Subject: Tender for two-armed robots for colleges and university laboratories

Dear design office,

Our agency equips public technical colleges and university laboratories. We want a dual-arm robot on wheels, with an upper body that rises and five-fingered hands, on which students can develop handling tasks. We expect to order 100 a year and to pay at most 50,000 euros each.

Either hand must carry 3.5 kg anywhere from a crate 300 mm off the floor to a shelf at 1,600 mm, 300 mm ahead of the base. The robot must look down on that shelf to see what it takes. It must be able to move an elbow clear of a cupboard door while the hand stays still, and travel sideways along a bench without turning. It also needs a display, and speech in and out.

It works indoors on dry floors, with door strips of 5 mm and ramps of 1 in 20. With its arms in it should travel at 0.9 m/s. A charge must last 8 hours at an average of 200 W. To suit our aisles and van, the base may be 560 mm wide and 760 mm deep, the lowered robot 1,300 mm high, and the whole 120 kg.

Students will stand beside it. After an emergency stop or a power failure, nothing may drop or roll away. With the robot switched off, one person must be able to push it aside, and to free somebody held by an arm.

Colleges own other grippers, so each wrist must offer the ISO 9409-1-31.5-4-M5 flange. Their technicians have only hand tools.

We know you as a precision machine builder with a small assembly crew. The tender allows 60,000 euros for tooling in all.

Kind regards,
Procurement, Technical Education Agency

## Design

**1. What the shelf and the van ask for**

The worst arm load is 3.5 kg (34 N) in a straight, level arm. The worst load for the base is both loaded arms out with the body raised.

To look about 15° down on a 1,600 mm shelf, the eyes must stand some 150 mm above it. A fixed body with eyes that high would be about 1,775 mm tall, and the van allows 1,300. So the robot is 1,175 mm high when lowered and rises by 600, which takes the eyes from 1,158 to 1,758 mm. The shoulders rise from 937 to 1,537 mm.

From shoulder to the middle of the grip the arm measures 406 + 414 + 32 + 30 + 105 = 987 mm. At 300 mm height, with the body down, it reaches √(987² − 637²) = 754 mm ahead of the column, or about 400 mm ahead of the base.

**2. Going sideways without falling sideways**

Mecanum wheels would also go sideways, but would then meet a door strip on small rollers. Three driven and steered wheels of 100 mm meet it with their full radius in every direction.

Alone, they form a triangle whose slanted sides pass 88 mm from the column. One loaded arm held out sideways shifts the centre of mass by an estimated 80 mm. Halving that shift with ballast would double the robot's mass. Instead, a 75 mm swivel castor under each rear corner moves the support line out to at least 165 mm.

The rear drive wheel must not lift the castors, nor lose its grip. It slides on two 12 mm guides, 6 mm down and 15 up. Two springs press with 63 N each, and with the unit's own weight the tyre carries about 150 N.

Each hub has a 0.42 N m motor inside its axle and gears of 60/12 × 78/18 = 21.7 to 1. With a tenth lost, that gives 8 N m. A 0.14 N m spring brake on the motor holds 3 N m at the wheel.

**3. A stroke longer than the torso**

The torso is 492 mm high and the stroke is 600, so one cover over one column would leave a gap. The column has three stages: a fixed beam with its cover, a sheet sleeve, and the torso. The mast picks up the sleeve after 210 mm, and the stages still overlap by about 70 mm at the top.

The mast (120 × 84 mm) runs on two size 15 rails. It and the 164 × 60 mm beam are 6063 extrusions, because a constant hollow section gives stiffness and cable room with little machining. Only the rail and carriage seats are milled.

The carriages sit 76 mm apart, so that the rails stay engaged at full height. Two arms at 75 N m each put 150 / 0.076 / 2 = 1 kN on each carriage, against a rating of 11.4 kN. The price is stiffness: give at the carriages shows about tenfold at the raised shoulders.

About 50 kg rises, or 500 N. A 1.27 N m servo on a 10 mm lead gives 1.27 × 2π / 0.010 × 0.9 = 718 N. Its 1.3 N m brake holds the load when power fails, which takes 500 × 0.010 / 2π = 0.8 N m.

**4. Seven axes, and one drive in two sizes**

Six axes fix the elbow once the hand is placed; a seventh lets it swing clear.

| Joint | Needs, estimated | Rated |
|---|---|---|
| Shoulder pitch and roll | 34 N × 0.99 m + 10.5 kg × 9.81 × 0.40 m = 75 N m | 80 |
| Upper arm twist, elbow bent square | 33 N m | 35 |
| Elbow | 30 N m | 35 |
| Forearm twist, wrist pitch | 7 N m | 9 |
| Wrist yaw | 5.3 N m | 6 |

Eight complete bought joints would weigh heavily on a 50,000 euro robot, so we build the first four of each arm into the links. Each has a frameless 85 mm motor, a hollow planetary reducer, a spring brake and two encoders. The large size gives 2.4 N m × 42 × 0.8 = 81 N m and the medium 1.4 × 32 × 0.8 = 36. They share end shield, brake, encoders, bearing and driver board. Large drives throughout would save variety, but add about 0.6 kg at each elbow and twist joint, and the shoulder has only about 5 N m in hand.

Two 6 mm dowels on a 38 mm circle carry each output's torque. At the 150 N m peak each takes 150 / 0.038 = 3.9 kN, or 140 MPa in shear.

**5. Light links beyond the shoulder**

The upper arm is a 6061 tube, 54 mm outside and 47 inside. At its weakest section, with two 16 mm cable holes, 41 N m gives about 10 MPa before stress concentration. The forearm is two 6 mm plates. The wrist pitch actuator sits back in the forearm and drives the wrist through a crank and rod. Crank and lever are both 38 mm, so torque passes one to one over the whole ±70°.

**6. Hands that keep hold**

Six self-locking linear servos drive each hand. But for the first 5° of bend, a finger's servo pushes 105 N on a lever of at least 5.46 mm, which gives 0.57 N m, or 26 N at the first pad, 22 mm out. With rubber at a friction of 0.7, four fingers hold 73 N against a payload of 34. The hand sits on an adapter on the standard flange; four radial screws under its covers release it.

**7. Stopping without dropping**

The stop button makes the base slow at 0.8 m/s² and halts the arms and lift. After 1.5 s the drive power drops and the brakes fall in. A separate 24 V converter ahead of the main switch feeds the release buttons: one at the rear frees the wheels, and one for each arm frees it and opens its hand while held.

On flat batteries that converter is dead, and a person held by an arm would have to wait for the charger. So the arm buttons have a 24 V battery of 1.1 Ah behind them, which the converter keeps charged. At the converter's peak of 6 A it lasts 1.1 / 6 × 60 = 11 minutes. The wheels' button latches and, left in, would empty it, so that one hangs on the converter alone.

**8. Cables through moving joints**

The arm harness passes the shoulder pitch, twist and elbow drives in steel liners with a 12 mm bore; at the shoulder roll it leaves through the drive's cap. Rubber grips keep twist away from the solder joints. At shoulder roll and elbow it loops round the rear cheek under a cover. An energy chain serves the lift.

**Making 100 a year**

- Arm links, housings and cheeks: 6061, milled or turned (the forearm plates laser-cut), with both motor seats of a housing bored in one set-up.
- Floor plate: 6 mm steel, laser-cut, which brings the centre of mass down; the bridges are 8 mm aluminium.
- Base shells and torso covers: vacuum-formed ABS with 1° draft. Five forming tools suit the tooling budget better than injection moulds.
- Arm shells, hand covers and fingers: sintered PA12, which needs no tools and allows left and right shapes.
- Wheel gears: 42CrMo4, hobbed or broached, then hardened.
- Bought: reducers, motors, brakes, wrist and steering actuators, hand servos, rails, screw, castors, batteries, computer, 10 inch screen, speaker, microphones and stereo camera.

**Assembly and service**

1. Build the hubs, forks and bridges; mount them and the castors on the floor plate.
2. Fit lift drive, mast, beam, energy chain, cover and sleeve.
3. Fit the lower shell, then the shoulder box.
4. Build each arm outward from the shoulder. Plug each drive in through its cap window, then close it.
5. Fit hands, torso covers, neck and camera.
6. Strap in the batteries, close the hoods, prove the stop circuit and calibrate.

For service, screws press the shoulder cheeks off their dowels, and the driver boards lift off without disturbing the encoders.

**Check against the brief**

- Base 560 × 760 mm: met, about 503 × 686 over window and switch handle.
- Height 1,300 mm: met, 1,175.
- Mass 120 kg: met by estimate, at 90 to 103 kg. To be weighed.
- 3.5 kg in either hand: not shown yet: on estimated weights and losses, shoulder and twist joints have only about 6 % in hand. Before release the arm must be weighed and both drives tested hot.
- Reach from 300 to 1,600 mm, 300 mm ahead: met, about 400 at the lowest point.
- View onto the shelf: met, eyes 158 mm above it.
- Free elbow, sideways travel, display and speech: met.
- 0.9 m/s with arms in: met with the lift down, 1.05 forward but just 0.9 in any other direction. With the lift up and loaded arms out, the controller allows only 0.5 forward and 0.3 otherwise.
- Ramp of 1 in 20: met with the lift down and the arms in. At 110 kg loaded it pulls 54 N; the front brakes alone hold 121, and the front motors are rated for 2 × 8 / 0.05 = 320. With the lift up and both loaded arms downhill to one side, the ramp's 2.9° leaves only about 2° before tipping, but a stop at 0.8 m/s² takes atan(0.8 / 9.81) = 4.7°. The robot would fall, so that case is missed until the limit on sideways reach given at the end is worked out; with that, stopping on the ramp is to be tested.
- 5 mm strips: to be tested. Half the weight on one front wheel asks 540 N × 22 mm = 12 N m, within the 15 N m peak. The castors are not driven.
- 8 hours: met with new batteries, 2 × 48 V × 20 Ah / 200 W = 9.6 h. How long they keep the 83 % that 8 hours need has to be worked out.
- Nothing drops or rolls after a stop or power failure: met by spring brakes (at the shoulder 3 × 42 = 126 N m against 75) and self-locking hands, to be proved on each robot, but missed with the lift up and loaded arms to one side: there the robot itself may fall, until the limit on sideways reach given at the end is worked out and set. The camera's tilt has no brake, so the camera may nod: it needs one, unless the agency allows the nod.
- Pushing aside and freeing a person, switched off: pushing works while the batteries hold charge, with a force still to be measured. On flat ones it is missed: the wheel brakes need a release that works without the charger. Nobody held by an arm can wait for a charger, so the release works on flat batteries too, by the arm buttons' own battery, which also opens the hands. Once a year a technician takes out the release converter's fuse and tries both arm buttons; a battery that fails is replaced. A freed arm sinks and its hand drops its load; how one person can hold both arm and button must be settled before release, and until then freeing by one person is not shown. The lift brake stays on, since the torso would drop. If the rear wheel stands across, its tyre skids at about 105 N. The robot rolls only the way its front wheels stand; after a power failure in mid-turn they may stand askew, and the force to turn or drag them is to be calculated and tested.
- ISO flange: met, with four M5 on 31.5 mm, a 20 mm bore and a 5 mm pin hole.
- Hand tools: met for boards, cheeks, hands and covers. Missed for bonded motors and pressed wheel gears, which must come back to our works; we have yet to ask the agency whether exchange units would do.
- 50,000 euros, and 60,000 for tooling: not costed; both sums must be drawn up before we tender. The shared joint drives, formed shells and sintered covers serve them. The tooling sum must also cover two extrusion dies, two rubber moulds and the broach for the wheels' ring gears.
- 100 a year with a small crew: not shown. That is about two a week; the first robot's assembly must be timed.

Stability is the main compromise. With the lift up and both loaded arms to one side, an estimated 4.8° remains before tipping, and a stop uses nearly all of it. Before release, the controller must therefore get a limit on sideways reach with the lift up, which no student's program can override. A power failure asks for more than that stop: the three wheel brakes then slow sideways travel by 3 × 3 / 0.05 / 110 = 1.6 m/s², which takes about 9°. How far an arm may still swing out, also in that case, on the ramp and with one support off the floor, has to be worked out. Front wheels and castors are four rigid supports, so on an uneven floor one of them can lift. Until then, safety beside the robot is missed with the lift up and loaded arms to one side; the model still lacks the limit on sideways reach. How hard a moving arm may strike or pinch a student is open too: its speed and force limits must be calculated, set and measured.

design.py (build123d, millimetres) builds the pieces and their assembly, and ends with product, the parts list, where each made piece names the folder of its shop programs. Its other words: bodies: what moves as one, the first standing still; joins: how the copies of a body hold; joints: a tree, each at 0 in the pose drawn; stops: copies that meet at the end of a range; loops: pins that close a linkage; couples: gears, screws, belts and cables; followers: pushed along until they touch; rolls: how it runs on the floor; springs: their two ends; cables: drawn only; order: each copy with the way it comes from, and how far; show: about six seconds of the product at work; along: threaded on before the wire is fixed; yearly: how many are made in a year; spec: the ratings, loads, sizes and flows of such a product; drives: what moves each axis; tools: tool points with their payload; tolerances: datums, sizes and fits that matter, by piece. Part 1 of 8:

FILE: design.py
"""Two-arm wheeled work robot: three steered wheels, a telescopic lift, two seven-axis arms and five-finger hands.

Arm pieces lie in their link's frame (X along the link, Y to the rear, Z to the inside of the elbow's bend);
the pieces of a drive lie with Z toward its output and z = 0 on the seat of the reducer.
"""
import functools
import math
from bisect import bisect
from collections import defaultdict, namedtuple
from contextlib import contextmanager
from itertools import accumulate

from build123d import *


# ---------------------------------------------------------------- fasteners and fits
PITCH = {2: 0.4, 3: 0.5, 4: 0.7, 5: 0.8, 6: 1.0, 8: 1.25, 10: 1.5}  # ISO metric coarse
CLEARANCE = {2: 2.4, 3: 3.4, 4: 4.5, 5: 5.5, 6: 6.6, 8: 9.0, 10: 11.0}  # ISO 273 medium
COUNTERBORE = {2: 4.4, 3: 6.2, 4: 7.6, 5: 9.5, 6: 11.0}
CAP_HEAD = {2: (3.8, 1.5), 3: (5.5, 2.5), 4: (7, 3), 5: (8.5, 4), 6: (10, 5), 8: (13, 6)}  # ISO 4762: head and key
BUTTON_HEAD = {3: (5.7, 2), 4: (7.6, 2.5), 5: (9.5, 3), 6: (10.5, 4), 8: (14, 5)}  # ISO 7380
SUNK_HEAD = 2.24  # ISO 10642: head over thread
TAPPING_D, TAPPING_L, TAPPING_PILOT, BOSS_D, WELL_D = 2.9, 9.5, 2.3, 7.5, 6.5
SLIP, PRINT_PLAY, LEAD_IN = 0.04, 0.2, 0.5  # play of pilots and bonded seats, in metal and in sintered nylon; chamfer of what is pushed in
PRESS, JOURNAL, BUSH_GRIP = 0.02, 0.01, 0.4  # interference of dowels, of bearings on their journals (k5), and of rubber bushes
DOWEL_D, DOWEL_L, DOWEL_HOLE = 6, 12, 6.5
Bearing = namedtuple("Bearing", "bore outer width")
BEARINGS = {"685": Bearing(5, 11, 5), "688": Bearing(8, 16, 5), "6001": Bearing(12, 28, 8), "6803": Bearing(17, 26, 5), "6805": Bearing(25, 37, 7), "6811": Bearing(55, 72, 9)}
SUN_BEARING, WRIST_BEARING, SCREW_BEARING, ROTOR_BEARING, IDLER_BEARING, WHEEL_BEARING = BEARINGS.values()
BOARD_T, STANDOFF_H, PLUG_H, WASHER_T = 1.6, 6, 8, 1.6

# ---------------------------------------------------------------- axes, as posed
SHOULDER_X, SHOULDER_Z = 210, 937
UPPER_ARM, ELBOW_OFFSET, FOREARM = 406, 36, 414
WRIST_Z, WRIST_OFFSET, HAND_Z = -10, 32, 9  # the J6 axis beside the forearm's; the J7 axis and the hand's from the J6 axis
SHOULDER_ANGLE, ELBOW_ANGLE, WRIST_ANGLE, FINGER_ANGLE = 17, 104, 25, 85
STROKE = 600
PAYLOAD = 3.5

# ---------------------------------------------------------------- base
BASE_W, BASE_R, SKIRT_Z, SEAM_Z = 500, 50, 46, 224
BASE_FRONT, BASE_REAR = -340, 320  # the front axle stays 140 ahead of the centre of mass when both loaded arms reach forward
BASE_D, BASE_Y = BASE_REAR - BASE_FRONT, (BASE_FRONT + BASE_REAR) / 2
RIM_Z, RIM_STEP, RIM_FLANGE = 246, 9, 26
SHELL_WALL, EDGE_R, LEDGE_R, VALLEY_R = 3, 6, 5, 10
SHELL_DRAFT = 1  # for the forming tools
HOOD_W, HOOD_R, HOOD_GAP = 490, 45, 1
HOOD_SPLIT, ROOF_FALL = -225, 9
SLOPE_Z, SLOPE, SLOPE_RISE = 449, 32, 15
POST_W, POST_FRONT_Z, POST_TOP_Z = 90, 593, 644
HOOD_SCREW_Z, HOOD_SCREW_Y, RIVET_NUT_D = 234, (-238, -180, 230), 6
HOOD_SLOT, HOOD_LAP, LAP_SCREWS, BUMPER = (180, 3), (16, 8), ((98, -205), (98, -75)), (80, 4, 12)
STOP_PLATE, STOP_HOLE, STOP_HEAD = (72, 60, 2), 22.3, 40  # IEC 60947-5-1 panel hole
WINDOW, WINDOW_R, WINDOW_BEVEL, WINDOW_Z = (74, 58, 6), 14, 1.5, 171
EYE_D, EYE_PITCH = 22, 30
PANEL_Z, SOCKET_X, SWITCH_X, RESET_X, RELEASE_X, PANEL_HOLE, KEY_NOTCH = 180, 45, 165, -112, 112, 22.3, 4.5  # rear panel
ISOLATOR, ISOLATOR_PITCH, ISOLATOR_STUD, ISOLATOR_HANDLE = (68, 40), 52, (14, 8, 18), (48, 10, 24)  # body; screws; place, thread and length; handle
FAN_X, FAN_SIZE, FAN_PITCH, FAN_T, VENT_D, VENT_PITCH = -160, 60, 50, 15, 8, 10.5
FLOOR_Z, FLOOR_T, FLOOR_INSET = 48, 6, 8
FLOOR_TOP = FLOOR_Z + FLOOR_T
FLOOR_WINDOWS = (((52, -265), (56, 70)), ((166, 85), (80, 90)))  # place and size: under the converters, and under the batteries beside the gussets
WHEEL_D, WHEEL_W, WHEEL_X = 100, 30, 194
WHEEL_INSET, WHEEL_WELL = 58, 110
FRONT_WHEEL_Y, REAR_WHEEL_Y = BASE_FRONT + WHEEL_INSET, BASE_REAR - WHEEL_INSET
WHEELS = {"left": (WHEEL_X, FRONT_WHEEL_Y, 0), "right": (-WHEEL_X, FRONT_WHEEL_Y, 0), "rear": (0, REAR_WHEEL_Y, 90)}  # place and steering angle
# The wheels alone would leave 88 mm between the column and each slanted side of their triangle; a loaded arm moves the centre of mass by 82.
# So the base stands on its front wheels and on a swivel castor under each rear corner, and springs press the rear wheel on the floor with 150 N.
CASTOR_AT, CASTOR_WELL, CASTOR_POSTS, CASTOR_ARM = (176, 246), 142, (168, (-78, 0, 78)), (24, 11)  # place, well, circle and angles of the posts, radii of an arm
CASTOR_D, CASTOR_W, CASTOR_H, CASTOR_TRAIL, CASTOR_STEM = 75, 25, 100, 30, (10, 25)
CASTOR_HEAD, CASTOR_CUP, CASTOR_T, CASTOR_KING, CASTOR_HUB, CASTOR_AXLE, CASTOR_WASHER = 44, 5, 2.5, 12, 29, 8, 2
GUIDE_X, GUIDE_D, GUIDE_CUP, GUIDE_FLANGE, DROOP, BUMP = 76, 12, 17, (26, 5), 6, 15  # the rear wheel's guides, and its travel into a dip and over a sill
BALL_BUSH, BALL_BUSH_FLANGE, BALL_BUSH_PCD, BALL_BUSH_SINK = (21, 57), (42, 6), 32, 4.1  # long flanged linear ball bush
SPRING_D, SPRING_WIRE, SPRING_COILS, SPRING_FREE = 22, 1.8, 8, 80
FORK_D, FORK_TIP_D, FORK_TIP_Z, FORK_CONE_Z = 84, 52, 24, 42
FORK_GAP, FORK_CROWN, FORK_TOP, FORK_LEG, FORK_R, FORK_GROOVE = 48, 104, 114, 7, 5, (6, 7)
FORK_LEAD, FORK_CHANNEL, FORK_SLIT = (22, 8, 28), (5, 6), 7  # place, size and depth of the hole for the motor's lead; the motor's shaft slides up the slit as the wheel goes in
BRIDGE_T, BRIDGE_POST_D = 8, 20
STAY_Z, STAY_ANGLE, STAY_W = 112, 52, 12
FRONT_BRIDGE, REAR_BRIDGE = (BASE_W - 2 * FLOOR_INSET, BASE_FRONT + FLOOR_INSET, -205), (46, 22)  # width, front and rear edge; radii at the wheel and the guides
FRONT_POSTS = ((120, -313), (205, -217))
SHELL_POSTS, POST_D = ((225, -192), (78, 295)), 12
BATTERY, BATTERY_AT, TERMINAL = (125, 270, 170), (166, 10), (35, -110)
PLUS, MINUS = -1, 1  # the side of a battery on which each terminal stands
STRAP_W, STRAP_T, STRAP_FOOT, STRAP_R, STRAP_PAD, PAD_L = 30, 1.5, 20, 2, 4, 25
COMPUTER, COMPUTER_AT, COMPUTER_HOLES, PORTS, PORT_PITCH = (110, 110, 70), (-96, -262), 80, 6, 17
POWER_BOARD, POWER_BOARD_AT, BOARD_INSET = (124, 92), (91, -256), 5
MEGA_FIT_PEGS = (3.2, 16, 3)  # Molex Mega-Fit 76829: beside its middle, apart, and size
CONTACTOR_CORES, CONTACTOR_HOLE = (-5, 5), 4.4  # the two cores to the contactors are soldered through the board, so that no plug can take their place
POWER_PLUGS = {"battery": (-40, 35), "contactors": (-19, 35), "column": (16, 35), "chopper": (38, 35), "24 V": (-51, 13), "12 V": (-51, -13),
               "left": (38, -37), "right": (14, -37), "rear": (-10, -37), "lift": (-34, -37), "computer": (53, 23), "gateway": (53, 4.5), "relay": (53, -18), "column signals": (28, -5)}
UNIT_EAR, UNIT_EAR_T = 12, 3  # mounting ears of the boxed units
Unit = namedtuple("Unit", "size spots on")
UNITS = {
    "Converter 24 V": Unit((70, 88, 32), [(-52, -265)], "floor"),
    "Converter 12 V": Unit((70, 88, 32), [(52, -265)], "floor"),
    "Contactor": Unit((42, 42, 58), [(-62, -94), (62, -94)], "floor"),
    "Main fuse": Unit((26, 46, 30), [(0, -94)], "floor"),
    "Precharge resistor": Unit((22, 40, 22), [(110, -250)], "floor"),
    "Precharge relay": Unit((22, 40, 50), [(-110, -250)], "floor"),
    "Brake chopper": Unit((110, 40, 40), [(0, 175)], "floor"),
    "Charge diode": Unit((60, 30, 25), [(45, -168)], "floor"),
    "Release converter": Unit((60, 30, 25), [(-45, -168)], "floor"),
    "Release battery": Unit((200, 21, 64), [(0, -141)], "floor"),
    "Safety relay": Unit((90, 30, 70), [(-150, -168)], "floor"),
    "Bus gateway": Unit((90, 30, 70), [(150, -168)], "floor"),
    "Wheel driver": Unit((50, 30, 22), [(150, -204), (-150, -204), (0, -204)], "floor"),
    "Inertial unit": Unit((30, 30, 14), [(0, -245)], "bridge"),
    "Sound module": Unit((50, 30, 14), [(0, 8)], "box"),
}
RANGER, RANGER_Y = (64, 24, 44), -315

# ---------------------------------------------------------------- drive of a wheel: z runs along the axle from the tyre's middle, the motor lies at +z
Gear = namedtuple("Gear", "module teeth shift z0 z1")
SUN, PLANET, PINION, ANNULUS = Gear(0.5, 12, 0.4, -12.5, -8), Gear(0.5, 60, -0.4, -12.2, -8.2), Gear(0.6, 18, 0, -18.8, -12.2), Gear(0.6, 78, 0, -18, -12.5)
BACKLASH, PRESSURE_ANGLE, ANNULUS_D, ANNULUS_PRESS, PINION_SEAT, PLANET_PIN, PLANET_BUSH = 0.04, 20, 74, 0.08, 9, 4, (5.5, 4)
PINION_CLOSURE, RIM_OPENING = 0.02, 0.02  # the pressed planet wheel closes the bush's seat under it; the pressed annulus opens the bearing's seat beside it
HUB_MOTOR_D, HUB_STACK, HUB_STATOR_BORE, HUB_ROTOR_BORE, HUB_WINDING, HUB_RIM = 50, 14, 35, 26, 4, 1.6
AXLE_WALL, AXLE_SHOULDER, AXLE_FLANGE, AXLE_PCD, AXLE_ANGLES, AXLE_NOTCH = (-8, -5), 58, (70, 7), 62, (40, 70, 110, 140), (5, 7.5)
AXLE_POST_D, AXLE_POST_PCD, SUN_HOLE, SUN_BOSS, SUN_BEARING_Z, WHEEL_BEARING_Z = 12, 32, 9, 15, (-7, 17.5), (-8, 4)
RIM_D, RIM_W, RIM_RIB, PLANET_PLATE, FELT_RING, HUB_SHIELD = 82, 36, 69, (60, 5), (58, 50, 1.5), (52, 3)
WHEEL_BRAKE, WHEEL_BRAKE_PCD, SUN_END, SUN_FLAT, SUN_JOURNAL = (32, 14), 28, 32, (0.5, 7.5), 0.005
SUN_END_ROOM = 0.3  # behind the rotor's second bearing; the first holds the rotor endwise

# ---------------------------------------------------------------- lift
# The column is a telescope of three stages: the fixed beam and cover, a sleeve, and the torso. They overlap by 70 or more over the whole stroke.
COLUMN_W, COLUMN_FRONT, COLUMN_Z, COLUMN_TOP, COVER_T, COVER_R = 174, -52, 380, 836, 1.5, 6  # width and front of the sleeve
SLEEVE_GAP, GLIDE_PLAY, GLIDE_H, SLEEVE_START = 2, 0.5, 60, 210  # the mast takes the sleeve along from 210 on
COLUMN_CAP_T, LID_T, LID_RIM, PEG_Y = 4, 4, (3, 12), 34
COVER_FRONT, COVER_Z, COVER_SCREW_Z, COVER_TAB, BRACE, PASSING_GAP, HEAD_GAP = -45.5, 350, 364, (16, 3.5), (160, 12, 3), 2.5, 5
MAST_W, MAST_D, MAST_WALL, MAST_CORNER, MAST_RIB, MAST_Z = 120, 84, 3, 14, (92, 6), 94
RAIL_X, RAIL_W, RAIL_H, RAIL_L, RAIL_PITCH, RAIL_SINK = 50, 15, 15, 756, 60, 5.3  # size 15 profile rail
BLOCK_H, BLOCK_W, BLOCK_L, BLOCK_HOLES, BLOCK_Z = 28, 34, 61.4, 26, (728, 804)
SEAT_DEPTH, SEAT_Z, SEAT_R, SEAT_PLAY = 1.5, 680, 8, 0.5  # milled seats of rails and carriages
BEAM_W, BEAM_D, BEAM_WALL, BEAM_FACE, BEAM_CORNER, BEAM_R, BEAM_ACCESS = COLUMN_W - 4 * COVER_T - 2 * SLEEVE_GAP, 60, 3, 5.5, 14, 4, 8
RAIL_Y = MAST_D / 2 - SEAT_DEPTH
BEAM_Y = RAIL_Y + BLOCK_H - SEAT_DEPTH
GUSSET_T, GUSSET_Y, GUSSET_H, GUSSET_FEET, GUSSET_SCREW_Z = 10, (-30, 150), 190, (-15, 40, 138), (100, 228)
SERVO_W, SERVO_L, SERVO_PILOT, SERVO_PCD, SERVO_SHAFT, SERVO_FLANGE = 60, 148, 50, 70, (14, 30), 7  # 60 mm servo flange
SERVO_Z, LIFT_POSTS = 212, ((42, -18), (42, 18))
STAND, STAND_D, STAND_H, STAND_LIP, STAND_PCD, RETAINER_T = (100, 60, 12), 58, 76, 2, 42, 4
SCREW_D, SCREW_LEAD, SCREW_L, SCREW_JOURNAL, SCREW_END = 16, 10, 688, 26, (10, 15)
COUPLING_D, COUPLING_L, COUPLING_Z, COUPLING_SCREWS = 30, 35, 226, ((10.5, 6), (10.5, 29))
NUT_Z, NUT_D, NUT_L, NUT_FLANGE, NUT_PCD = 320, 28, 57, (48, 40, 10), 38  # DIN 69051 flanged nut
NUT_BRACKET, NUT_SCREW_Y = (MAST_W - 2 * MAST_WALL - 0.2, 44, 22), 13
STOP_BLOCK, STOP_X, STOP_Z, STOP_HOLES = (24, 19, 20), 13, 180, 14
CHAIN_OUT, CHAIN_IN, CHAIN_R, CHAIN_X, CHAIN_Y = (16, 42), (10, 35), 45, -56, 100  # section, room inside, radius, and place of the moving leg
CHAIN_LOOP_Z, CHAIN_FIXED_Z, CHAIN_END_L, CHAIN_END_PITCH = 365, 670, 30, 14
CARRIER, CARRIER_Y, CARRIER_SCREWS, CARRIER_EAR = (30, 8), (46, 126), (18, 55), (7, 13.5)
BUFFER_D, BUFFER_H, BUFFER_STUD, FOOT_BUFFER_D, FOOT_BUFFERS = 15, 15, 10, 25, ((55, 38),)
SWITCH_D, SWITCH_PITCH, SWITCH_L, SWITCH_GAP, SWITCH_PAST = 8, 1, 30, 1, 8
HARNESS_HOLE, BEAM_IN, HARNESS_LANE = 24, (50, 280), 64  # the harness enters the beam, and climbs beside the chain

# ---------------------------------------------------------------- torso and head
TORSO_W, TORSO_FOOT_W, TORSO_Z, CREASE_Z, TORSO_TOP, BROW_Z = 194, 188, 568, 763, 1060, 1036  # widths at the seam
TORSO_FRONT, TORSO_REAR, TORSO_FOOT_FRONT, BROW_Y = -112, 138, -68, -60
TORSO_R, FOLD_R, TORSO_TOP_R, COVER_WALL, SEAM = 8, 12, 17, 2.5, 0.4
COVER_BOSS, COVER_BOSS_AT, GUARD_BAR, VENT_SLOT = (16, 24), (68, 15), (12, 9), (94, 5, 13)
SIDE_BOSS_D, SIDE_BOSS_AT = 16, (56, 871)
SCREEN, SCREEN_R, SCREEN_Z, SCREEN_LEDGE, SCREEN_DEEP = (150, 224, 1.1), 3, 904, 4, 12
GRILLE, GRILLE_PITCH, GRILLE_D, GRILLE_Z = (6, 3), (12.4, 15), 6.5, 714
SPEAKER = (84, 50, 18)
WIPER_X, WIPER_Z, BRACE_Z = 75, 613, 559
BOX_W, BOX_WALL, BOX_D = 160, 8, 132  # stock tube 160 x 160 x 8
JUNCTION_BOARD, JUNCTION_Z = (BOX_W + 2, 50), 991  # stands on the shoulder box's rear end
JUNCTION_PLUGS = {"column": (24, -14), "signals": (-24, -14), "arm": (54, -14), "bus": (56, 14), "button": (73, 1), "screen": (-22, 17), "tilt": (22, 17)}
ARM_BUTTON_AT, ARM_BUTTON_D, ARM_BUTTON_HEAD, ARM_BUTTON_KEY = (68, 1030), 19, (22, 2), 14.5
ARM_BUTTON_TRAVEL, ARM_BUTTON_DEPTH, ARM_BUTTON_NUT = 2.5, (16, 30, 37), (-5, -2)
NECK_W, NECK_TOP, NECK_R, MIC_X, MIC_Z, MIC_HOLE = 146, 1101, 15, 66, 1075, 5
NECK_Y, NECK_HOLE, MIC = (-99, -25), (-42, 24), (6, 3)
NECK_POSTS, NECK_POST, NECK_BOSS, NECK_GAP = (52, -50), (8, 35), (16, 11.6, 7), 0.5
TOWER_W, TOWER_R, TILT_Z = 56, 17, 1116
TILT_Y, TILT_SERVO, TILT_HORN, TILT_HOLES, TILT_PIN = -58, (28, 46, 38), (20, 13), (16, -9), 4
BRACKET_W, BRACKET_T, BRACKET_D, BRACKET_TOP = 75, 8, 26, 1142
CAMERA, CAMERA_HOLES, CAMERA_BASE = (175, 43, 33), 36, 120

# ---------------------------------------------------------------- drives of J1 to J4
Drive = namedtuple("Drive", "name gear stack ratio screws rated peak speed")
LARGE, MEDIUM = Drive("large", 22, 23, 42, 8, 80, 150, 120), Drive("medium", 16, 13, 32, 6, 35, 63, 180)  # rated at 80 % of motor times ratio
DRIVE_D, DRIVE_PCD, REDUCER_D, FLANGE_T, FLANGE_SINK = 104, 94, 82, 8, 4.4
OUTPUT_D, OUTPUT_Z, OUTPUT_PILOT, OUTPUT_PCD = 62, 10, 24, 38
OUTPUT_ANGLES, OUTPUT_DOWEL_ANGLES = [group + k for group in (60, 180, 300) for k in (-30, 0, 30)], (120, 240)
INPUT_D, INPUT_L, INPUT_PCD, INPUT_BORE, PILOT_H = 36, 3, 28, 14, 2
STATOR_D, STATOR_BORE, WINDING, AIR_GAP, ROTOR_BORE, SLOTS, POLES = 85, 63, 5, 0.6, 51, 18, 20
BRAKE_D, BRAKE_T, BRAKE_BORE, BRAKE_FLATS = 80, 12, 20, 18
SHIELD_T, RIB_H, RIB_D, RIB_PCD, RIB_GAP = 4, 4, (66, 82), 72, 20
PAD_H, PAD_W, PAD_D, LEAD_SLOT, LEAD_NOTCH = 2, 7, 79, (16, 6), 9  # the slot passes the motor's plug, a six-pin Pico-Lock 2.0
DRIVER_D, SIGNAL_PLUG, MOTOR_PLUG, BRAKE_PLUG, PHASE_PITCH = 80, (-25.5, 15), (0, -15.5), (9.5, 30), 4  # places of the sockets' pins
LINER_D, LINER_WALL, LINER_BUSH, LINER_BUSH_SEAT, GRIP_BORE = 13, 0.5, (15, 7), 11, 5  # the liner passes an XT30 plug; the grips squeeze a harness of 5.4
ONWARD_X, ONWARD_Y, ONWARD_HOLE = -12, 11.5, 2.15  # the lead to the next drive is soldered through the board, between the two discs
ROTOR_DISC, OUTPUT_DISC, DISC_HUB, DISC_T, DISC_GAP = (41, 56), 30, (22, 19.6), 2.2, 1.4
DISC_WEB, DISC_JACK_PCD, OUTPUT_HUB, DISC_LIP = (0.8, 2.4), 36, (14.4, 5.7), 0.5
ROTOR_TRACK, OUTPUT_TRACK = 24.3, 11.25  # radii at which the sensors read 64 and 32 pairs of poles
CAP_H, CAP_FLANGE, CAP_WALL, CAP_FLOOR, CABLE_BORE, TRUNNION_BORE = 19, 3, 2, 2.5, 14, 18
PLUG_WINDOW, PLUG_WINDOW_R = (22, 46), 6  # its inner edge and width: it lays the power socket and both bus sockets open
PLUG_COVER_T, PLUG_COVER_LAP, PLUG_FOOT, PLUG_NOTCHES = 1.6, 2.5, (7, 3.5), ((0, 9), (15, 4), (-15, 4))  # the cover over it; place and width of the notches for the leads
CAP_COVER_SCREWS, CAP_NOTCH_Z, YOKE_COVER_SCREWS, YOKE_NOTCH_X = (96, (152, 208)), -12.5, (96, (146, 214)), -43

# bought actuators of J5, J6 and the steering, and of J7
SMALL_D, SMALL_FLANGE, SMALL_PCD, SMALL_OUT, SMALL_REAR = 64, (78, 4), 71, 20, 24
SMALL_OUT_D, SMALL_OUT_PCD, SMALL_PILOT, SMALL_BORE, SMALL_BRAKE = 40, 28, 16, 12, (44, 8)
SMALL_SOCKET, SMALL_SOCKET_Y = (11, 7, 6), 26  # two keyed sockets for power and bus in the rear face, in and onward
MINI_D, MINI_L, MINI_PCD, MINI_OUT_D, MINI_OUT_PCD, MINI_PILOT = 44, 42, 34, 26, 18, 10

# ---------------------------------------------------------------- shoulder
DRUM_D, DRUM_TIP_D, DRUM_CONE_X, DRUM_END, J1_FACE = 153, 126, 118, 142, 143
DRUM_WALL, DRUM_FLANGE_T, DRUM_PILOT, DRUM_PCD = 2.5, 10, 106, 124
CRADLE_D, CRADLE_RING = 118, 6
CRADLE_BASE, CRADLE_L, CRADLE_W, CRADLE_GAP, CRADLE_SCREWS, GROOVE_W = 14, 45, 56, 96, ((23, 37), 10), 10
CHEEK_OUTLINE, CHEEK_FACE = (60, 90, 45), (43, 121, 12)  # radius at the axis, place and radius of the tip
CHEEK_T, CHEEK_BAND, CHEEK_POCKET = 16, 7, (33, 50, 7)
DROP, DROP_T = (82, 14, 113, 4), 2  # the white drop on the cheek: place and radius of each end
YOKE_X, YOKE_FLOOR, COLLAR_X, COLLAR_END, COLLAR_D = 66, 83, 103, 136, 110
LUG_T, LUG_W, YOKE_SCREWS, YOKE_DOWELS, CHEEK_CABLE = 12, 68, ((77, -6), (77, 6), (96, 0)), ((76, -25), (76, 25)), 59
CHEEK_JACKS, CRADLE_MARKS = ((88, -17), (88, 17)), (18, 2.5, 6)  # threads that press a cheek off its dowels; angle, size and depth of the holes for J1's zeroing gauge
LOOP_COVER, LOOP_WALL, LOOP_H, LOOP_SCREWS, LOOP_LUG = (11, 8.8), 1.6, 18, (36, 14), (8, 3)

# ---------------------------------------------------------------- upper arm and elbow
UPPER_ROWS = [(137, -56.5, 56.5, 56.5, 2), (172, -57, 57, 56.5, 2), (204, -54, 57, 53, 2.1), (235, -53, 54, 50, 2.2), (266, -50, 47, 46, 2.4),
              (298, -45, 38, 42, 2.7), (324, -41, 35, 41, 3), (346, -36, 46, 41, 3), (368, -30, 58, 41, 3), (398, -22, 60, 41, 3)]  # along, outside, inside, half depth, fullness
UPPER_BOSSES, SADDLES, SADDLE_T = ((200, -40), (200, 40), (272, -35), (272, 34)), (200, 272), 3
SPAR_D, SPAR_BORE, SPAR_END, SPAR_FLOOR, SPAR_HOLE = 54, 47, 344, 7, (292, 16)
SPIGOT_L, SPIGOT_BORE, SPIGOT_SCREWS, BARREL_R = 30, 26, (8, 22), 53
SPIGOT_PIN, SPIGOT_PIN_L, SPOT_FACE = 15, 55, (10, 0.5)
ELBOW_OUTLINE, ELBOW_FACE, ELBOW_SHELL_R = (57, 62, 36), (29, 64, 15), 58.5
ELBOW_NOTCH = (212, 26, 5)  # the dark slot beside the cheek: angle, length and depth
ELBOW_T, ELBOW_BAND = 14, 5
ELBOW_BLOCK, ELBOW_COLLAR, ELBOW_COLLAR_D = (60, 96, 56), (70, 110), 82
ELBOW_BOLTS, ELBOW_BOLT_SINK, ELBOW_DOWELS = ((68, -11), (68, 11)), 1.5, ((67, -22), (67, 22))
ELBOW_GROOVE, ELBOW_WINDOW = (13, 77), (20, 82)  # width and top of the cable groove; size and place of the windows over J5's sockets

# ---------------------------------------------------------------- forearm and wrist
FOREARM_ROWS = [(115, -46, 46, 46, 46, 2.1), (135, -49, 49, 48, 48, 2.2), (160, -50, 50, 48, 48, 2.3), (200, -47, 48, 46, 47, 2.4), (245, -43, 44, 43, 47, 2.7),
                (260, -45, 45, 44, 51, 3.1), (280, -52, 51, 48, 58, 3.8), (312, -56, 55, 48, 61, 4), (340, -53, 51, 46, 60, 4), (365, -48, 45, 44, 55, 4),
                (390, -44, 38, 42, 44, 4), (418, -41, 33, 40, 40, 4), (444, -38, 28, 33, 33, 4)]  # along, outside, inside, front, rear, fullness
FACET_CREASE = [(115, 22, 0), (200, 22, 0), (225, 19, 0.2), (250, 15, 1), (312, 13, 1), (365, 8, 1), (412, 0, 1), (444, -6, 1)]  # along, place of the crease, and how flat the facet is
FACET_EDGE, FOREARM_SECTIONS = 16, 30  # the facet ends this far ahead of the seam
EAR_OUTLINE, EAR_R, EAR_GAP, EAR_FREE = ((365, 9), (412, 1), (444, -17), (414, -41)), 6, 54, 390
FOREARM_SCREW = (160, -19)
EAR_SCREWS, FOREARM_BOSSES = ((380, -2), (396, -14)), ((238, -35), (238, 35), (380, -37))
HUB_W, HUB_L, HUB_SCREWS, PLATE_T = 48, 24, ((6, 18), 18), 6
WRIST_MOTOR_X, PLATE_SWELL, PLATE_TIP, PLATE_WINDOW, SPACER, SPACER_D = 322, 41, 12, (228, 76, 22), (374, -14), 10
CRANK_R, CRANK_T, CRANK_BOSS, LEVER_R = 38, 8, (8, 2), 7
ROD_END_L, ROD_END_D, ROD_BALL, ROD_BALL_W, ROD_STUD = 27, 16, 11.11, 8, 58  # ISO 12240-4, M5
SIDE_BAR_X, SIDE_BAR_Z, SIDE_BAR_T, SIDE_BAR_BEVEL, SIDE_BAR_PROUD = -8, 31, 17, 5, 2
GIMBAL_W, GIMBAL_EAR, GIMBAL_R, GIMBAL_KNEE, GIMBAL_FORK_R, GIMBAL_ACCESS = 46, 8, 10, (15, 20), 6.5, 9
HAND_YOKE_LEG, HAND_YOKE_T, HAND_YOKE_R, HAND_YOKE_D, HAND_FLANGE = 12, 6, 15, 44, 30
TOOL_D, TOOL_PCD, TOOL_PILOT, TOOL_PIN = 40, 31.5, 20, 5  # ISO 9409-1-31.5-4-M5
TOOL_H, ADAPTER_D, ADAPTER_T, ADAPTER_ANGLES = 2, 41, 6.5, (67.5, 157.5, -157.5, -67.5)

# ---------------------------------------------------------------- hand
PALM_ROWS = [(0.5, 27, 25, 25, 2.1), (14, 28, 25, 25, 2.3), (30, 29, 23, 23, 3.2), (48, 39, 21, 22, 4.5), (58, 39.5, 20.5, 21, 5), (76, 40, 20, 15.5, 6), (111, 40, 18, 15.5, 6.5)]  # along, half width, back, palm, fullness
PALM_WALL, KNUCKLE_X, KNUCKLE_W, FINGER_PITCH = 1.6, 121, 5.5, 18
CUFF_SEAM, CUFF_SEAM_DEPTH = (29, 30), 0.4  # between the round cuff and the flat of the hand
FRAME_BOSS, CUP_FLAT, FRAME_Y, FRAME_T, FRAME_OUTLINE = (46, 14), 21.5, -8, 4, ((14, 22), (30, 21), (38, 30), (56, 31), (66, 37), (111.5, 37))
FRAME_RIB, FRAME_SLOT_X, FRAME_LEAD_HOLE = (68, -4), 74, (20, 9)  # start and top of the ribs between the fingers' servos
BACK_SCREWS, PALM_SCREWS = ((19.5, 11), (64.5, -18)), ((21, -11), (61, 4))
BACK_SINK, HAND_LEAD_D, HAND_LOOP, LEAD_SLIT = 0.5, 3, 44, 3.5
HAND_BOARD, HAND_BOARD_X, HAND_BOARD_SCREW, HAND_BOARD_BOSS = (36, 42), 42, 16.5, (7, 1.5)
HAND_PLUGS = {"wrist": (-13, 0), "thumb swing": (-13, -12), "thumb bend": (-13, 12), **{f"finger {k + 1}": (13, 9.5 * (k - 1.5)) for k in range(4)}}
DIGIT_CASE, DIGIT_CASE_X, DIGIT_EYES, DIGIT_STROKE, DIGIT_ROD, DIGIT_EYE = (12, 24), (3.5, 38.5), 44, 10, 4, 5.5  # the digits' linear servos
FINGER_L, TIP_L, FINGER_W, FINGER_R, ROOT_W, FINGER_Z = 43, 42, 14, 8, 10.8, 4.2
FINGER_TAIL_Y, FINGER_HUB, LEVER_EYE = -8.5, 4.2, 3.4
LINK_R, LINK_ANGLE, LINK_T, LINK_W, LINK_PIN, LINK_BOW = 5.5, 125, 1, 4.6, 2, 5.5
TIP_PIN, TIP_SLOT, TIP_SWEEP, KNUCKLE_PIN_L = 3, 8, 100, 74
THUMB_AT, THUMB_LEAN, THUMB_L, THUMB_T, THUMB_SWEEP = (44.5, 6, 24), 14.5, 71, 19, 90
THUMB_W, THUMB_HEEL, THUMB_COLLAR, THUMB_TIP = (34, 31), 10.5, (10.5, 16.5, 19), (17, 20, 3)  # the sleeve at heel and end; start, end and size of the collar; base, length and point of the tip
THUMB_KNUCKLE = ((55, 16), (55, 2), (61, -10), (73, -10), (78, 3), (74, 14))  # along the thumb, and toward its back
THUMB_LUGS, THUMB_LUG, THUMB_PIN, THUMB_TAIL_Z, SWING_TAIL_Y, TAIL_LUG = (37, 57), (4, 10), 4, 6, -1.5, (3, 6)  # the thumb turns between two lugs of the palm frame
THUMB_ROOM, THUMB_TONGUE, THUMB_PEG = (17.5, 13.3), (14, 1.5), (9, 4, 12)
PAD_T, FINGER_PAD, PALM_PAD, PALM_PAD_AT = 2, (18, 9), (30, 42), (93, 15.9)  # rubber pads
PHALANX_PAD_AT, TIP_PAD_AT = (22, 5.5), (29, 4.5)  # along, and height of the flat on which each lies


def sin(angle):
    return math.sin(math.radians(angle))


def cos(angle):
    return math.cos(math.radians(angle))


def tan(angle):
    return math.tan(math.radians(angle))


def ring(diameter, count, start=0):
    """Spots on a bolt circle: a count at even steps, or the angles themselves."""
    angles = [start + 360 * k / count for k in range(count)] if isinstance(count, int) else count
    return [(diameter / 2 * cos(a), diameter / 2 * sin(a)) for a in angles]


def grid(dx, dy, at=(0, 0)):
    return [(at[0] + i * dx / 2, at[1] + j * dy / 2) for i in (-1, 1) for j in (-1, 1)]


def both(spots):
    """The spots and their twins across the centre plane."""
    return [(s * x, y) for x, y in spots for s in (1, -1)]


def drive_length(size):
    """From the reducer's seat to the end shield's."""
    return size.gear + size.stack + 2 * WINDING + BRAKE_T + PILOT_H + 3


def fork_span(size):
    """Between the two cheeks that straddle a drive."""
    return OUTPUT_Z + drive_length(size) + SHIELD_T + CAP_H + 1


def stack_top(size):
    return -size.gear - 2 - WINDING


BOARD_SEAT = SHIELD_T + RIB_H + PAD_H  # from a housing's rear face to its driver board
DISC_FACE = BOARD_SEAT - DISC_GAP
SHAFT_END = DISC_FACE - DISC_T - 0.4
J3_SEAT = COLLAR_X + SHIELD_T + drive_length(MEDIUM)
J5_FACE = ELBOW_COLLAR[1] + SMALL_OUT
BRIDGE_Z = FORK_TOP + SMALL_OUT
BRIDGE_TOP = BRIDGE_Z + BRIDGE_T
BOX_Z, BOX_TOP = SHOULDER_Z - BOX_W / 2, SHOULDER_Z + BOX_W / 2
HOOD_FRONT, HOOD_REAR = BASE_FRONT + (BASE_W - HOOD_W) / 2, BASE_REAR - (BASE_W - HOOD_W) / 2
MAST_PORTS = grid(MAST_W - MAST_CORNER, MAST_D - MAST_CORNER)
BEAM_PORTS = grid(BEAM_W - BEAM_CORNER, BEAM_D - BEAM_CORNER, (0, BEAM_Y + BEAM_D / 2))
RAIL_HOLES = [MAST_Z + RAIL_L / 2 + RAIL_PITCH * k for k in range(-6, 7)]
COLUMN_REAR = BEAM_Y + BEAM_D
SLEEVE_REAR, LID_Z = COLUMN_REAR + SLEEVE_GAP + COVER_T, COLUMN_TOP + COLUMN_CAP_T
SLEEVE_SEAM, SLEEVE_TOP, SLEEVE_TRAVEL = (COLUMN_FRONT + SLEEVE_REAR) / 2, LID_Z + LID_RIM[1], COLUMN_TOP - COLUMN_Z - GLIDE_H
PEG_Z = LID_Z - SLEEVE_START - BUFFER_D / 2
TOP_STOP_Z = STOP_Z + STROKE + BUFFER_H + STOP_BLOCK[2]
SWITCH_SPOTS, SWITCH_Y = [(STOP_X, STOP_Z - SWITCH_PAST), (STOP_X, STOP_Z + STROKE + SWITCH_PAST)], MAST_D / 2 + STOP_BLOCK[1] + SWITCH_GAP


# ================================================================ features
PIECES, HOLES, DRILLED = {}, {}, []
UP, DOWN = (Align.CENTER, Align.CENTER, Align.MIN), (Align.CENTER, Align.CENTER, Align.MAX)
ALUMINIUM, SILVER, WHITE, NAVY, BLACK = "aluminium 6061-T6", "anodised aluminium", "white paint", "#222936 paint", "#1c1c1e plastic"


def listed(name, entry):
    """Enters a piece in the parts list, and keeps its shape and its hole table."""
    PIECES[name] = entry

    def wrap(function):
        @functools.cache
        @functools.wraps(function)
        def build():
            DRILLED.clear()
            part = function()
            HOLES[function.__name__] = list(DRILLED)
            if "bought" in entry:
                for hole in DRILLED:
                    if hole["kind"] == "tap":
                        end = hole["at"] + hole["along"] * hole["depth"]
                        entry.setdefault("threads", []).append({"male": False, "d": hole["d"], "pitch": PITCH[hole["d"]], "from": list(hole["at"]), "to": list(end)})
            return part
        return build
    return wrap


def made(name, material=ALUMINIUM, finish=SILVER):
    return listed(name, {"folder": name.lower().replace(" ", "_"), "material": material, "finish": finish})


def bought(name, what, material, finish, grams, **more):
    return listed(name, {"bought": what, "material": material, "finish": finish, "grams": grams, **more})


def other_hand(function):
    """A left-hand piece as it is, with the mirror image of its hole table."""
    part, flip = function(), lambda v: Vector(v.X, -v.Y, v.Z)
    DRILLED[:] = [{**hole, "at": flip(hole["at"]), "along": flip(hole["along"])} for hole in HOLES[function.__name__]]
    return part


def facing(axis, at):
    """The plane across an axis ("+X" to "-Z") whose normal points that way; spots on it take the other two coordinates, in order."""
    sign, k = (1 if axis[0] == "+" else -1), "XYZ".index(axis[1])
    normal = Vector(*(sign * (i == k) for i in range(3)))
    return lambda spot: Plane(Vector(*spot[:k], at, *spot[k:]), z_dir=normal)


def on(plane):
    """The same for spots in a plane's own coordinates."""
    return lambda spot: plane.shift_origin(plane.from_local_coords((*spot, 0)))


def holes(face, spots, d, depth, kind="drill", through=False, **more):
    """Holes from a face into the piece; they go into its hole table. Seats and dowel holes get a lead-in."""
    planes = [face(spot) for spot in spots]
    with Locations(*planes):
        Cylinder(d / 2, depth, align=DOWN, mode=Mode.SUBTRACT)
        if kind in ("bore", "ream") and d > 4:
            more["countersink"] = d + 2 * LEAD_IN
            Cone(d / 2, d / 2 + LEAD_IN, LEAD_IN, align=DOWN, mode=Mode.SUBTRACT)
    DRILLED.extend({"at": p.origin, "along": -p.z_dir, "d": d, "depth": depth, "kind": kind, "through": through, **more} for p in planes)


def tapped(face, spots, m, depth, through=False):
    """Threads at their major diameter; a blind one is drilled two pitches deeper."""
    holes(face, spots, m, depth, "tap", through)
    if not through:
        with Locations(*map(face, spots)):
            Cylinder((m - PITCH[m]) / 2, depth + 2 * PITCH[m], align=DOWN, mode=Mode.SUBTRACT)


def clearance(face, spots, m, depth, sink=0):
    """Through holes for screws, counterbored to the depth of sink."""
    holes(face, spots, CLEARANCE[m], depth, through=True)
    if sink:
        holes(face, spots, COUNTERBORE[m], sink, "counterbore")


def countersunk(face, spots, m, depth):
    across = SUNK_HEAD * m + 0.2
    holes(face, spots, CLEARANCE[m], depth, through=True, countersink=across)
    with Locations(*map(face, spots)):
        Cone(0, across / 2, across / 2, align=DOWN, mode=Mode.SUBTRACT)


def turned(*corners, mode=Mode.ADD):
    """Revolves a half section of (radius, z) corners about Z; a third figure chamfers that corner."""
    points = []
    for before, corner, after in zip(corners[-1:] + corners[:-1], corners, corners[1:] + corners[:1]):
        here = Vector(corner[:2])
        points += [here + (Vector(n[:2]) - here).normalized() * corner[2] for n in (before, after)] if len(corner) > 2 else [here]
    with BuildSketch(Plane.XZ) as section:
        Polygon(*points, align=None)
    revolve(section.sketch, Axis.Z, mode=mode)


def sleeve(outer, inner, z0, z1, mode=Mode.ADD):
    turned((inner / 2, z0), (outer / 2, z0), (outer / 2, z1), (inner / 2, z1), mode=mode)


def block(x, y, z, mode=Mode.ADD):
    """A box between three pairs of coordinates."""
    with Locations((min(x), min(y), min(z))):
        Box(abs(x[1] - x[0]), abs(y[1] - y[0]), abs(z[1] - z[0]), align=Align.MIN, mode=mode)


def drop(r0, x1, r1, x0=0):
    """The outline round two circles on the X axis."""
    s = (r0 - r1) / (x1 - x0)
    c = math.sqrt(1 - s * s)
    with BuildSketch() as shape:
        with BuildLine():
            ThreePointArc((x0 + r0 * s, r0 * c), (x0 - r0, 0), (x0 + r0 * s, -r0 * c))
            Line((x0 + r0 * s, -r0 * c), (x1 + r1 * s, -r1 * c))
            ThreePointArc((x1 + r1 * s, -r1 * c), (x1 + r1, 0), (x1 + r1 * s, r1 * c))
            Line((x1 + r1 * s, r1 * c), (x0 + r0 * s, r0 * c))
        make_face()
    return shape.sketch


def hexagon(flats, z0, z1, mode=Mode.ADD):
    with BuildSketch(Plane.XY.offset(z0)) as shape:
        RegularPolygon(flats / 2, 6, major_radius=False)
    extrude(shape.sketch, amount=z1 - z0, mode=mode)


def teeth(gear, inner=False):
    """An involute outline with a tooth on X; for an annulus it is the opening, whose teeth are the gaps."""
    m, pitch = gear.module, gear.module * gear.teeth / 2
    root, tip = (pitch + m * (gear.shift + k) for k in ((-0.65, 1.25) if inner else (-1.25, 1)))
    base, thick = pitch * cos(PRESSURE_ANGLE), m * (math.pi / 2 + 2 * gear.shift * tan(PRESSURE_ANGLE)) + (BACKLASH if inner else -BACKLASH)
    involute = lambda r: math.tan(math.acos(min(base / r, 1))) - math.acos(min(base / r, 1))
    flank = lambda r, k, side: ring(2 * r, [360 * k / gear.teeth + side * math.degrees(thick / 2 / pitch + involute(pitch) - involute(r))])[0]
    radii, edges = (root, (max(root, base) + tip) / 2, tip), []
    for k in range(gear.teeth):
        rising, falling = [flank(r, k, -1) for r in radii], [flank(r, k, 1) for r in radii[::-1]]
        edges += [Edge.make_three_point_arc(*rising), Edge.make_line(rising[-1], falling[0]), Edge.make_three_point_arc(*falling), Edge.make_line(falling[-1], flank(root, k + 1, -1))]
    return Pos(0, 0, gear.z0) * Face(Wire(edges))


# ---------------------------------------------------------------- sculpted half shells
def shell_section(x, z0, z1, depth, n, mid):
    """Half of a section across X: from z0 to z1 on the parting at y = mid, bulging to y = depth; n is its fullness."""
    centre, half, high = (z0 + z1) / 2, (z1 - z0) / 2, depth - mid
    turns = [k * math.pi / 400 for k in range(401)]
    fine = [Vector(x, mid + high * (math.sin(t) ** (2 / n) if 0 < k < 400 else 0), centre + half * math.copysign(abs(math.cos(t)) ** (2 / n), math.cos(t))) for k, t in enumerate(turns)]
    run = [0, *accumulate((b - a).length for a, b in zip(fine, fine[1:]))]
    spots = [(bisect(run, s := run[-1] * k / 12) - 1, s) for k in range(1, 12)]
    points = [fine[0], *(fine[i] + (fine[i + 1] - fine[i]) * ((s - run[i]) / (run[i + 1] - run[i])) for i, s in spots), fine[-1]]
    ways = [Vector(0, way * high, 0).normalized() * (run[-1] / 12) for way in (1, -1)]
    return Wire([Edge.make_spline(points, ways, parameters=list(range(13)), scale=False), Edge.make_line(fine[-1], fine[0])])


def faceted_section(x, z0, z1, depth, n, crease, flat, edge, mid):
    """A front half section whose inner side is flattened, by the share flat, from the crease at that z to an edge that far ahead of the seam."""
    centre, half, high = (z0 + z1) / 2, (z1 - z0) / 2, depth - mid
    spot = lambda t: Vector(x, -mid - high * abs(round(math.sin(t), 12)) ** (2 / n), centre + half * math.copysign(abs(math.cos(t)) ** (2 / n), math.cos(t)))
    turns = [0, math.asin(((edge - mid) / high) ** (n / 2)), math.acos(math.copysign(abs((crease - centre) / half) ** (n / 2), crease - centre)), math.pi]
    edges = []
    for start, end, count, share in zip(turns, turns[1:], (3, 4, 8), (0, flat, 0)):
        fine = Wire.make_polygon([spot(start + (end - start) * k / 120) for k in range(121)], close=False)
        points = [(fine @ (k / count)) * (1 - share) + (spot(start) + (spot(end) - spot(start)) * (k / count)) * share for k in range(count + 1)]
        edges.append(Edge.make_spline(points, parameters=list(range(count + 1))))
    return Wire([*edges, Edge.make_line(spot(math.pi), spot(0))])


def evened(rows, count):
    """Rows at even steps, on curves through the given ones that never overshoot them."""
    steps = [b[0] - a[0] for a, b in zip(rows, rows[1:])]
    rates = [[(v - u) / h for u, v in zip(a, b)] for a, b, h in zip(rows, rows[1:], steps)]
    slopes = [rates[0], *([2 * p * q / (p + q) if p * q > 0 else 0 for p, q in zip(a, b)] for a, b in zip(rates, rates[1:])), rates[-1]]
    out = []
    for i in range(count):
        x = rows[0][0] + i * sum(steps) / (count - 1)
        k = min(bisect([r[0] for r in rows], x), len(steps)) - 1
        t, h = (x - rows[k][0]) / steps[k], steps[k]
        out.append([(1 + 2 * t) * (1 - t) ** 2 * a + t * (1 - t) ** 2 * h * p + t * t * (3 - 2 * t) * b + t * t * (t - 1) * h * q for a, b, p, q in zip(rows[k], rows[k + 1], slopes[k], slopes[k + 1])])
    return out


@functools.cache
def half_body(rows, side, wall=0.0, past=1.0, sections=20):
    """Half of a smooth body through rows (x, z0, z1, depth, n), on that side of y = 0. With a wall it is the room inside, which runs past the ends and the parting."""
    rows = [(x, z0 + wall, z1 - wall, depth - wall, n) for x, z0, z1, depth, n in rows]
    reach = past * bool(wall)
    rows[0], rows[-1] = (rows[0][0] - reach, *rows[0][1:]), (rows[-1][0] + reach, *rows[-1][1:])
    return Solid.make_loft([shell_section(x, z0, z1, side * depth, n, side * (SEAM / 2 - reach)) for x, z0, z1, depth, n in evened(rows, sections)])


@functools.cache
def faceted_body(rows, wall=0.0):
    """The front half of the forearm, with its facet; with a wall it is the room inside."""
    reach = float(bool(wall))
    rows = [(x, z0 + wall, z1 - wall, depth - wall, n, crease - 0.4 * wall, flat)
            for (x, z0, z1, depth, n), (_, crease, flat) in zip(evened(rows, FOREARM_SECTIONS), evened(FACET_CREASE, FOREARM_SECTIONS))]
    rows[0], rows[-1] = (rows[0][0] - reach, *rows[0][1:]), (rows[-1][0] + reach, *rows[-1][1:])
    return Solid.make_loft([faceted_section(*row, FACET_EDGE - 0.5 * wall, SEAM / 2 - reach) for row in rows])


def screw_bosses(spots, side, reach, gap=0):
    """Bosses along Y at the parting: those of the front half take the threads, those of the rear half the heads."""
    for x, z in spots:
        with Locations(Plane((x, side * gap / 2, z), z_dir=(0, side, 0))):
            Cylinder((BOSS_D if side < 0 else WELL_D + 3) / 2, reach, align=UP)


def boss_holes(spots, side, reach):
    parting = facing("+Y" if side < 0 else "-Y", 0)
    if side < 0:
        holes(parting, spots, TAPPING_PILOT, TAPPING_L)
    else:
        holes(parting, spots, CLEARANCE[3], reach)
        holes(facing("-Y", COVER_WALL), spots, WELL_D, reach)


# ================================================================ standard parts
@functools.cache
def make_cap_screw(m, length):
    head, key = CAP_HEAD[m]
    with BuildPart() as screw:
        turned((0, -length), (m / 2, -length, 0.12 * m), (m / 2, 0), (head / 2, 0), (head / 2, m, 0.08 * m), (0, m))
        hexagon(key, 0.45 * m, m, Mode.SUBTRACT)
    return screw.part

@functools.cache
def make_button_screw(m, length):
    head, key = BUTTON_HEAD[m]
    with BuildPart() as screw:
        turned((0, -length), (m / 2, -length, 0.12 * m), (m / 2, 0), (head / 2, 0), (head / 2, 0.08 * m), (0.455 * head, 0.22 * m), (0.4 * m, 0.55 * m), (0, 0.55 * m))
        hexagon(key, 0.2 * m, 0.55 * m, Mode.SUBTRACT)
    return screw.part


@functools.cache
def make_sunk_screw(m, length):
    head = SUNK_HEAD * m
    with BuildPart() as screw:
        turned((0, -length), (m / 2, -length, 0.1 * m), (m / 2, (m - head) / 2), (head / 2, 0), (0, 0))
        hexagon(BUTTON_HEAD[m][1], -0.4 * m, 0, Mode.SUBTRACT)
    return screw.part


@listed("Tapping screw", {"bought": f"TAPPING {TAPPING_D}x{TAPPING_L}"})
def make_tapping_screw():
    with BuildPart() as screw:
        turned((0, -TAPPING_L), (0.3, -TAPPING_L), (TAPPING_D / 2, 2.3 - TAPPING_L), (TAPPING_D / 2, 0), (2.75, 0), (2.75, 1.4), (1.8, 2.4), (0, 2.4))
        block((-1.4, 1.4), (-0.3, 0.3), (1.2, 2.4), Mode.SUBTRACT)
        block((-0.3, 0.3), (-1.4, 1.4), (1.2, 2.4), Mode.SUBTRACT)
    return screw.part


@functools.cache
def make_dowel(d, length):
    with BuildPart() as pin:
        turned((0, 0), (d / 2, 0, 0.1 * d), (d / 2, length, 0.1 * d), (0, length))
    return pin.part


@functools.cache
def make_bearing_ring(number, which):  # balls and seals are drawn as part of the outer ring
    bore, outer, width = BEARINGS[number]
    race = bore + 0.32 * (outer - bore)
    with BuildPart() as part:
        if which == "inner":
            turned((bore / 2, 0, 0.2), (race / 2, 0), (race / 2, width), (bore / 2, width, 0.2))
        else:
            turned((race / 2 + 0.1, 0.3), (outer / 2 - 1.2, 0.3), (outer / 2 - 1.2, 0), (outer / 2, 0, 0.2), (outer / 2, width, 0.2),
                   (outer / 2 - 1.2, width), (outer / 2 - 1.2, width - 0.3), (race / 2 + 0.1, width - 0.3))
    return part.part


@bought("Standoff", "hexagon standoff M3 x 6, male and female", "brass", "nickel", 1.3, threads=[{"male": True, "d": 3, "pitch": 0.5, "from": [0, 0, 0], "to": [0, 0, -6]}])
def make_standoff():
    with BuildPart() as standoff:
        hexagon(5.5, 0, STANDOFF_H)
        Cylinder(1.5, STANDOFF_H, align=DOWN)
        tapped(facing("+Z", STANDOFF_H), [(0, 0)], 3, STANDOFF_H - 0.8, through=True)
    return standoff.part


@listed("Rod lock nut", {"bought": "ISO4035 M5"})
def make_rod_lock_nut():
    with BuildPart() as nut:
        hexagon(8, 0, 2.5)
        Hole(2.5)
    return nut.part


@listed("Shell washer", {"bought": "ISO7089 M6"})
def make_shell_washer():
    with BuildPart() as washer:
        sleeve(12, 6.4, 0, WASHER_T)
    return washer.part


@listed("Rod washer", {"bought": "ISO7089 M5"})
def make_rod_washer():
    with BuildPart() as washer:
        sleeve(10, 5.3, 0, 1)
    return washer.part


def cable_bush(hole, bore, length):
    """Lines a hole in metal; it is pushed in toward -Z."""
    with BuildPart() as bush:
        turned((bore / 2, 0, 0.3), ((hole + BUSH_GRIP) / 2, 0), ((hole + BUSH_GRIP) / 2, -length, 0.3), (bore / 2, -length, 0.3))
    return bush.part


@bought("Lead bush", "slit oval cable bush 16 x 6 x 6, bore 4.4", "rubber EPDM", "black rubber", 0.5)
def make_lead_bush():
    with BuildPart() as bush:
        with BuildSketch():
            SlotOverall(*(v + BUSH_GRIP for v in LEAD_SLOT))
            Circle(2.2, mode=Mode.SUBTRACT)
        extrude(amount=-PILOT_H - SHIELD_T)
    return bush.part


@bought("Trunnion bush", "cable bush 18 x 15 x 8", "rubber EPDM", "black rubber", 0.7)
def make_trunnion_bush():
    return cable_bush(TRUNNION_BORE, CABLE_BORE + 1, 8)


@bought("Cap bush", "slit gripping cable bush 18 x 5 x 10.5, with bell mouth", "rubber EPDM", "black rubber", 2)
def make_cap_bush():
    """Holds the harness of J2 in the cap, so that no twist reaches the board."""
    outer, length = (TRUNNION_BORE + BUSH_GRIP) / 2, IDLER_BEARING.width + 1 + CAP_FLOOR
    with BuildPart() as bush:
        turned((GRIP_BORE / 2, 0, 1), (outer, 0), (outer, -length, 0.3), (GRIP_BORE / 2, -length, 6))
    return bush.part


@bought("Board grommet", "slit gripping grommet, hole 14, panel 1.6, bore 5", "rubber EPDM", "black rubber", 0.7)
def make_board_grommet():
    """Holds the harness in the middle of the driver board (z = 0 under it): the joint twists only the length beyond, which runs clear of the liner."""
    groove, lip = CABLE_BORE / 2, CABLE_BORE / 2 + 0.8
    with BuildPart() as grommet:
        turned((GRIP_BORE / 2, -0.8, LEAD_IN), (lip, -0.8, LEAD_IN), (lip, 0), (groove, 0), (groove, BOARD_T), (lip, BOARD_T), (lip, BOARD_T + 1.5, 0.3), (GRIP_BORE / 2, BOARD_T + 1.5, LEAD_IN))
    return grommet.part


def plain_bush(shaft, seat, length):
    with BuildPart() as bush:
        turned(((shaft + SLIP) / 2, 0, 0.2), (seat / 2 + PRESS, 0, 0.3), (seat / 2 + PRESS, length, 0.3), ((shaft + SLIP) / 2, length, 0.2))
    return bush.part


@bought("Liner bush", "plain bush 13 x 15 x 7, plastic, dry running", "acetal (POM)", "grey plastic", 0.4)
def make_liner_bush():
    return plain_bush(LINER_D, *LINER_BUSH)


@bought("Planet bush", "wrapped composite bush 4 x 5.5 x 4", "steel, lined with bronze and PTFE", "steel", 0.3)
def make_planet_bush():
    return plain_bush(PLANET_PIN, *PLANET_BUSH)


@bought("Cheek bush", "cable bush 14 x 12 x 8", "rubber EPDM", "black rubber", 0.5)
def make_cheek_bush():
    return cable_bush(CABLE_BORE, CABLE_BORE - 2, 8)


@bought("Hand lead bush", "slit cable bush 5 x 3.4 x 8", "rubber EPDM", "black rubber", 0.1)
def make_hand_lead_bush():
    return cable_bush(TOOL_PIN, HAND_LEAD_D + 0.4, HAND_YOKE_T + TOOL_H)


@bought("Palm lead bush", "slit cable bush 9 x 7 x 4", "rubber EPDM", "black rubber", 0.1)
def make_palm_lead_bush():
    return cable_bush(FRAME_LEAD_HOLE[1], FRAME_LEAD_HOLE[1] - 2, FRAME_T)


@bought("Switch lead bush", "cable bush 8 x 5 x 3", "rubber EPDM", "black rubber", 0.1)
def make_switch_lead_bush():
    return cable_bush(BEAM_ACCESS, 5, BEAM_WALL)


@bought("Harness bush", "cable bush 24 x 20 x 6", "rubber EPDM", "black rubber", 1)
def make_harness_bush():
    return cable_bush(HARNESS_HOLE, HARNESS_HOLE - 4, 6)


@bought("Rivet nut", "blind rivet nut M4 for plastics, head 9 x 1, steel", "mild steel", "zinc steel", 1.3)
def make_rivet_nut():  # drawn without the bulge that setting raises behind the wall
    with BuildPart() as nut:
        turned((0, HOOD_GAP), (4.5, HOOD_GAP), (4.5, 0), (RIVET_NUT_D / 2, 0), (RIVET_NUT_D / 2, -10, 0.4), (0, -10))
        tapped(facing("+Z", HOOD_GAP), [(0, 0)], 4, 10 + HOOD_GAP, through=True)
    return nut.part


# ================================================================ the drive of J1 to J4
OUTPUT_SPOTS, CAP_SPOTS, INPUT_SPOTS = ring(OUTPUT_PCD, OUTPUT_ANGLES), ring(DRIVE_PCD, 4, 45), ring(INPUT_PCD, 4, 45)
OUTPUT_DOWELS = ring(OUTPUT_PCD, OUTPUT_DOWEL_ANGLES)  # they clock the next link, and take the peak torque
DRIVER_SPOTS, BRAKE_SPOTS, LEAD_SPOTS = ring(RIB_PCD, 3), ring(RIB_PCD, 3, 60), ring(RIB_PCD + 2, 2, 90)
REDUCER = {LARGE: "hollow-shaft compound planetary reducer 82, 42 to 1, 85 N m, sealed, output on crossed rollers",
           MEDIUM: "hollow-shaft compound planetary reducer 82, 32 to 1, 40 N m, sealed, output on crossed rollers"}
MOTOR = {LARGE: "frameless torque motor 85 x 23, bore 51, 18 slots, 2.4 N m", MEDIUM: "frameless torque motor 85 x 13, bore 51, 18 slots, 1.4 N m"}
BRAKE = "slim spring-applied brake 3 N m, 24 V, 80 x 12"


def flange_spots(size):
    return ring(DRIVE_PCD, size.screws, 180 / size.screws)


def drive_seat(plane, size):
    """The inside of a joint's housing: the reducer's pilot, the stator's seat and shoulder, and the threads at both ends."""
    length, rear = drive_length(size), on(Plane(plane.offset(-drive_length(size)).origin, plane.x_dir, -plane.z_dir))
    holes(rear, [(0, 0)], STATOR_D + SLIP, length + stack_top(size), "bore")
    holes(on(plane), [(0, 0)], REDUCER_D, -stack_top(size), "bore", through=True)
    tapped(on(plane), flange_spots(size), 4, 10)
    tapped(rear, CAP_SPOTS, 4, 11)
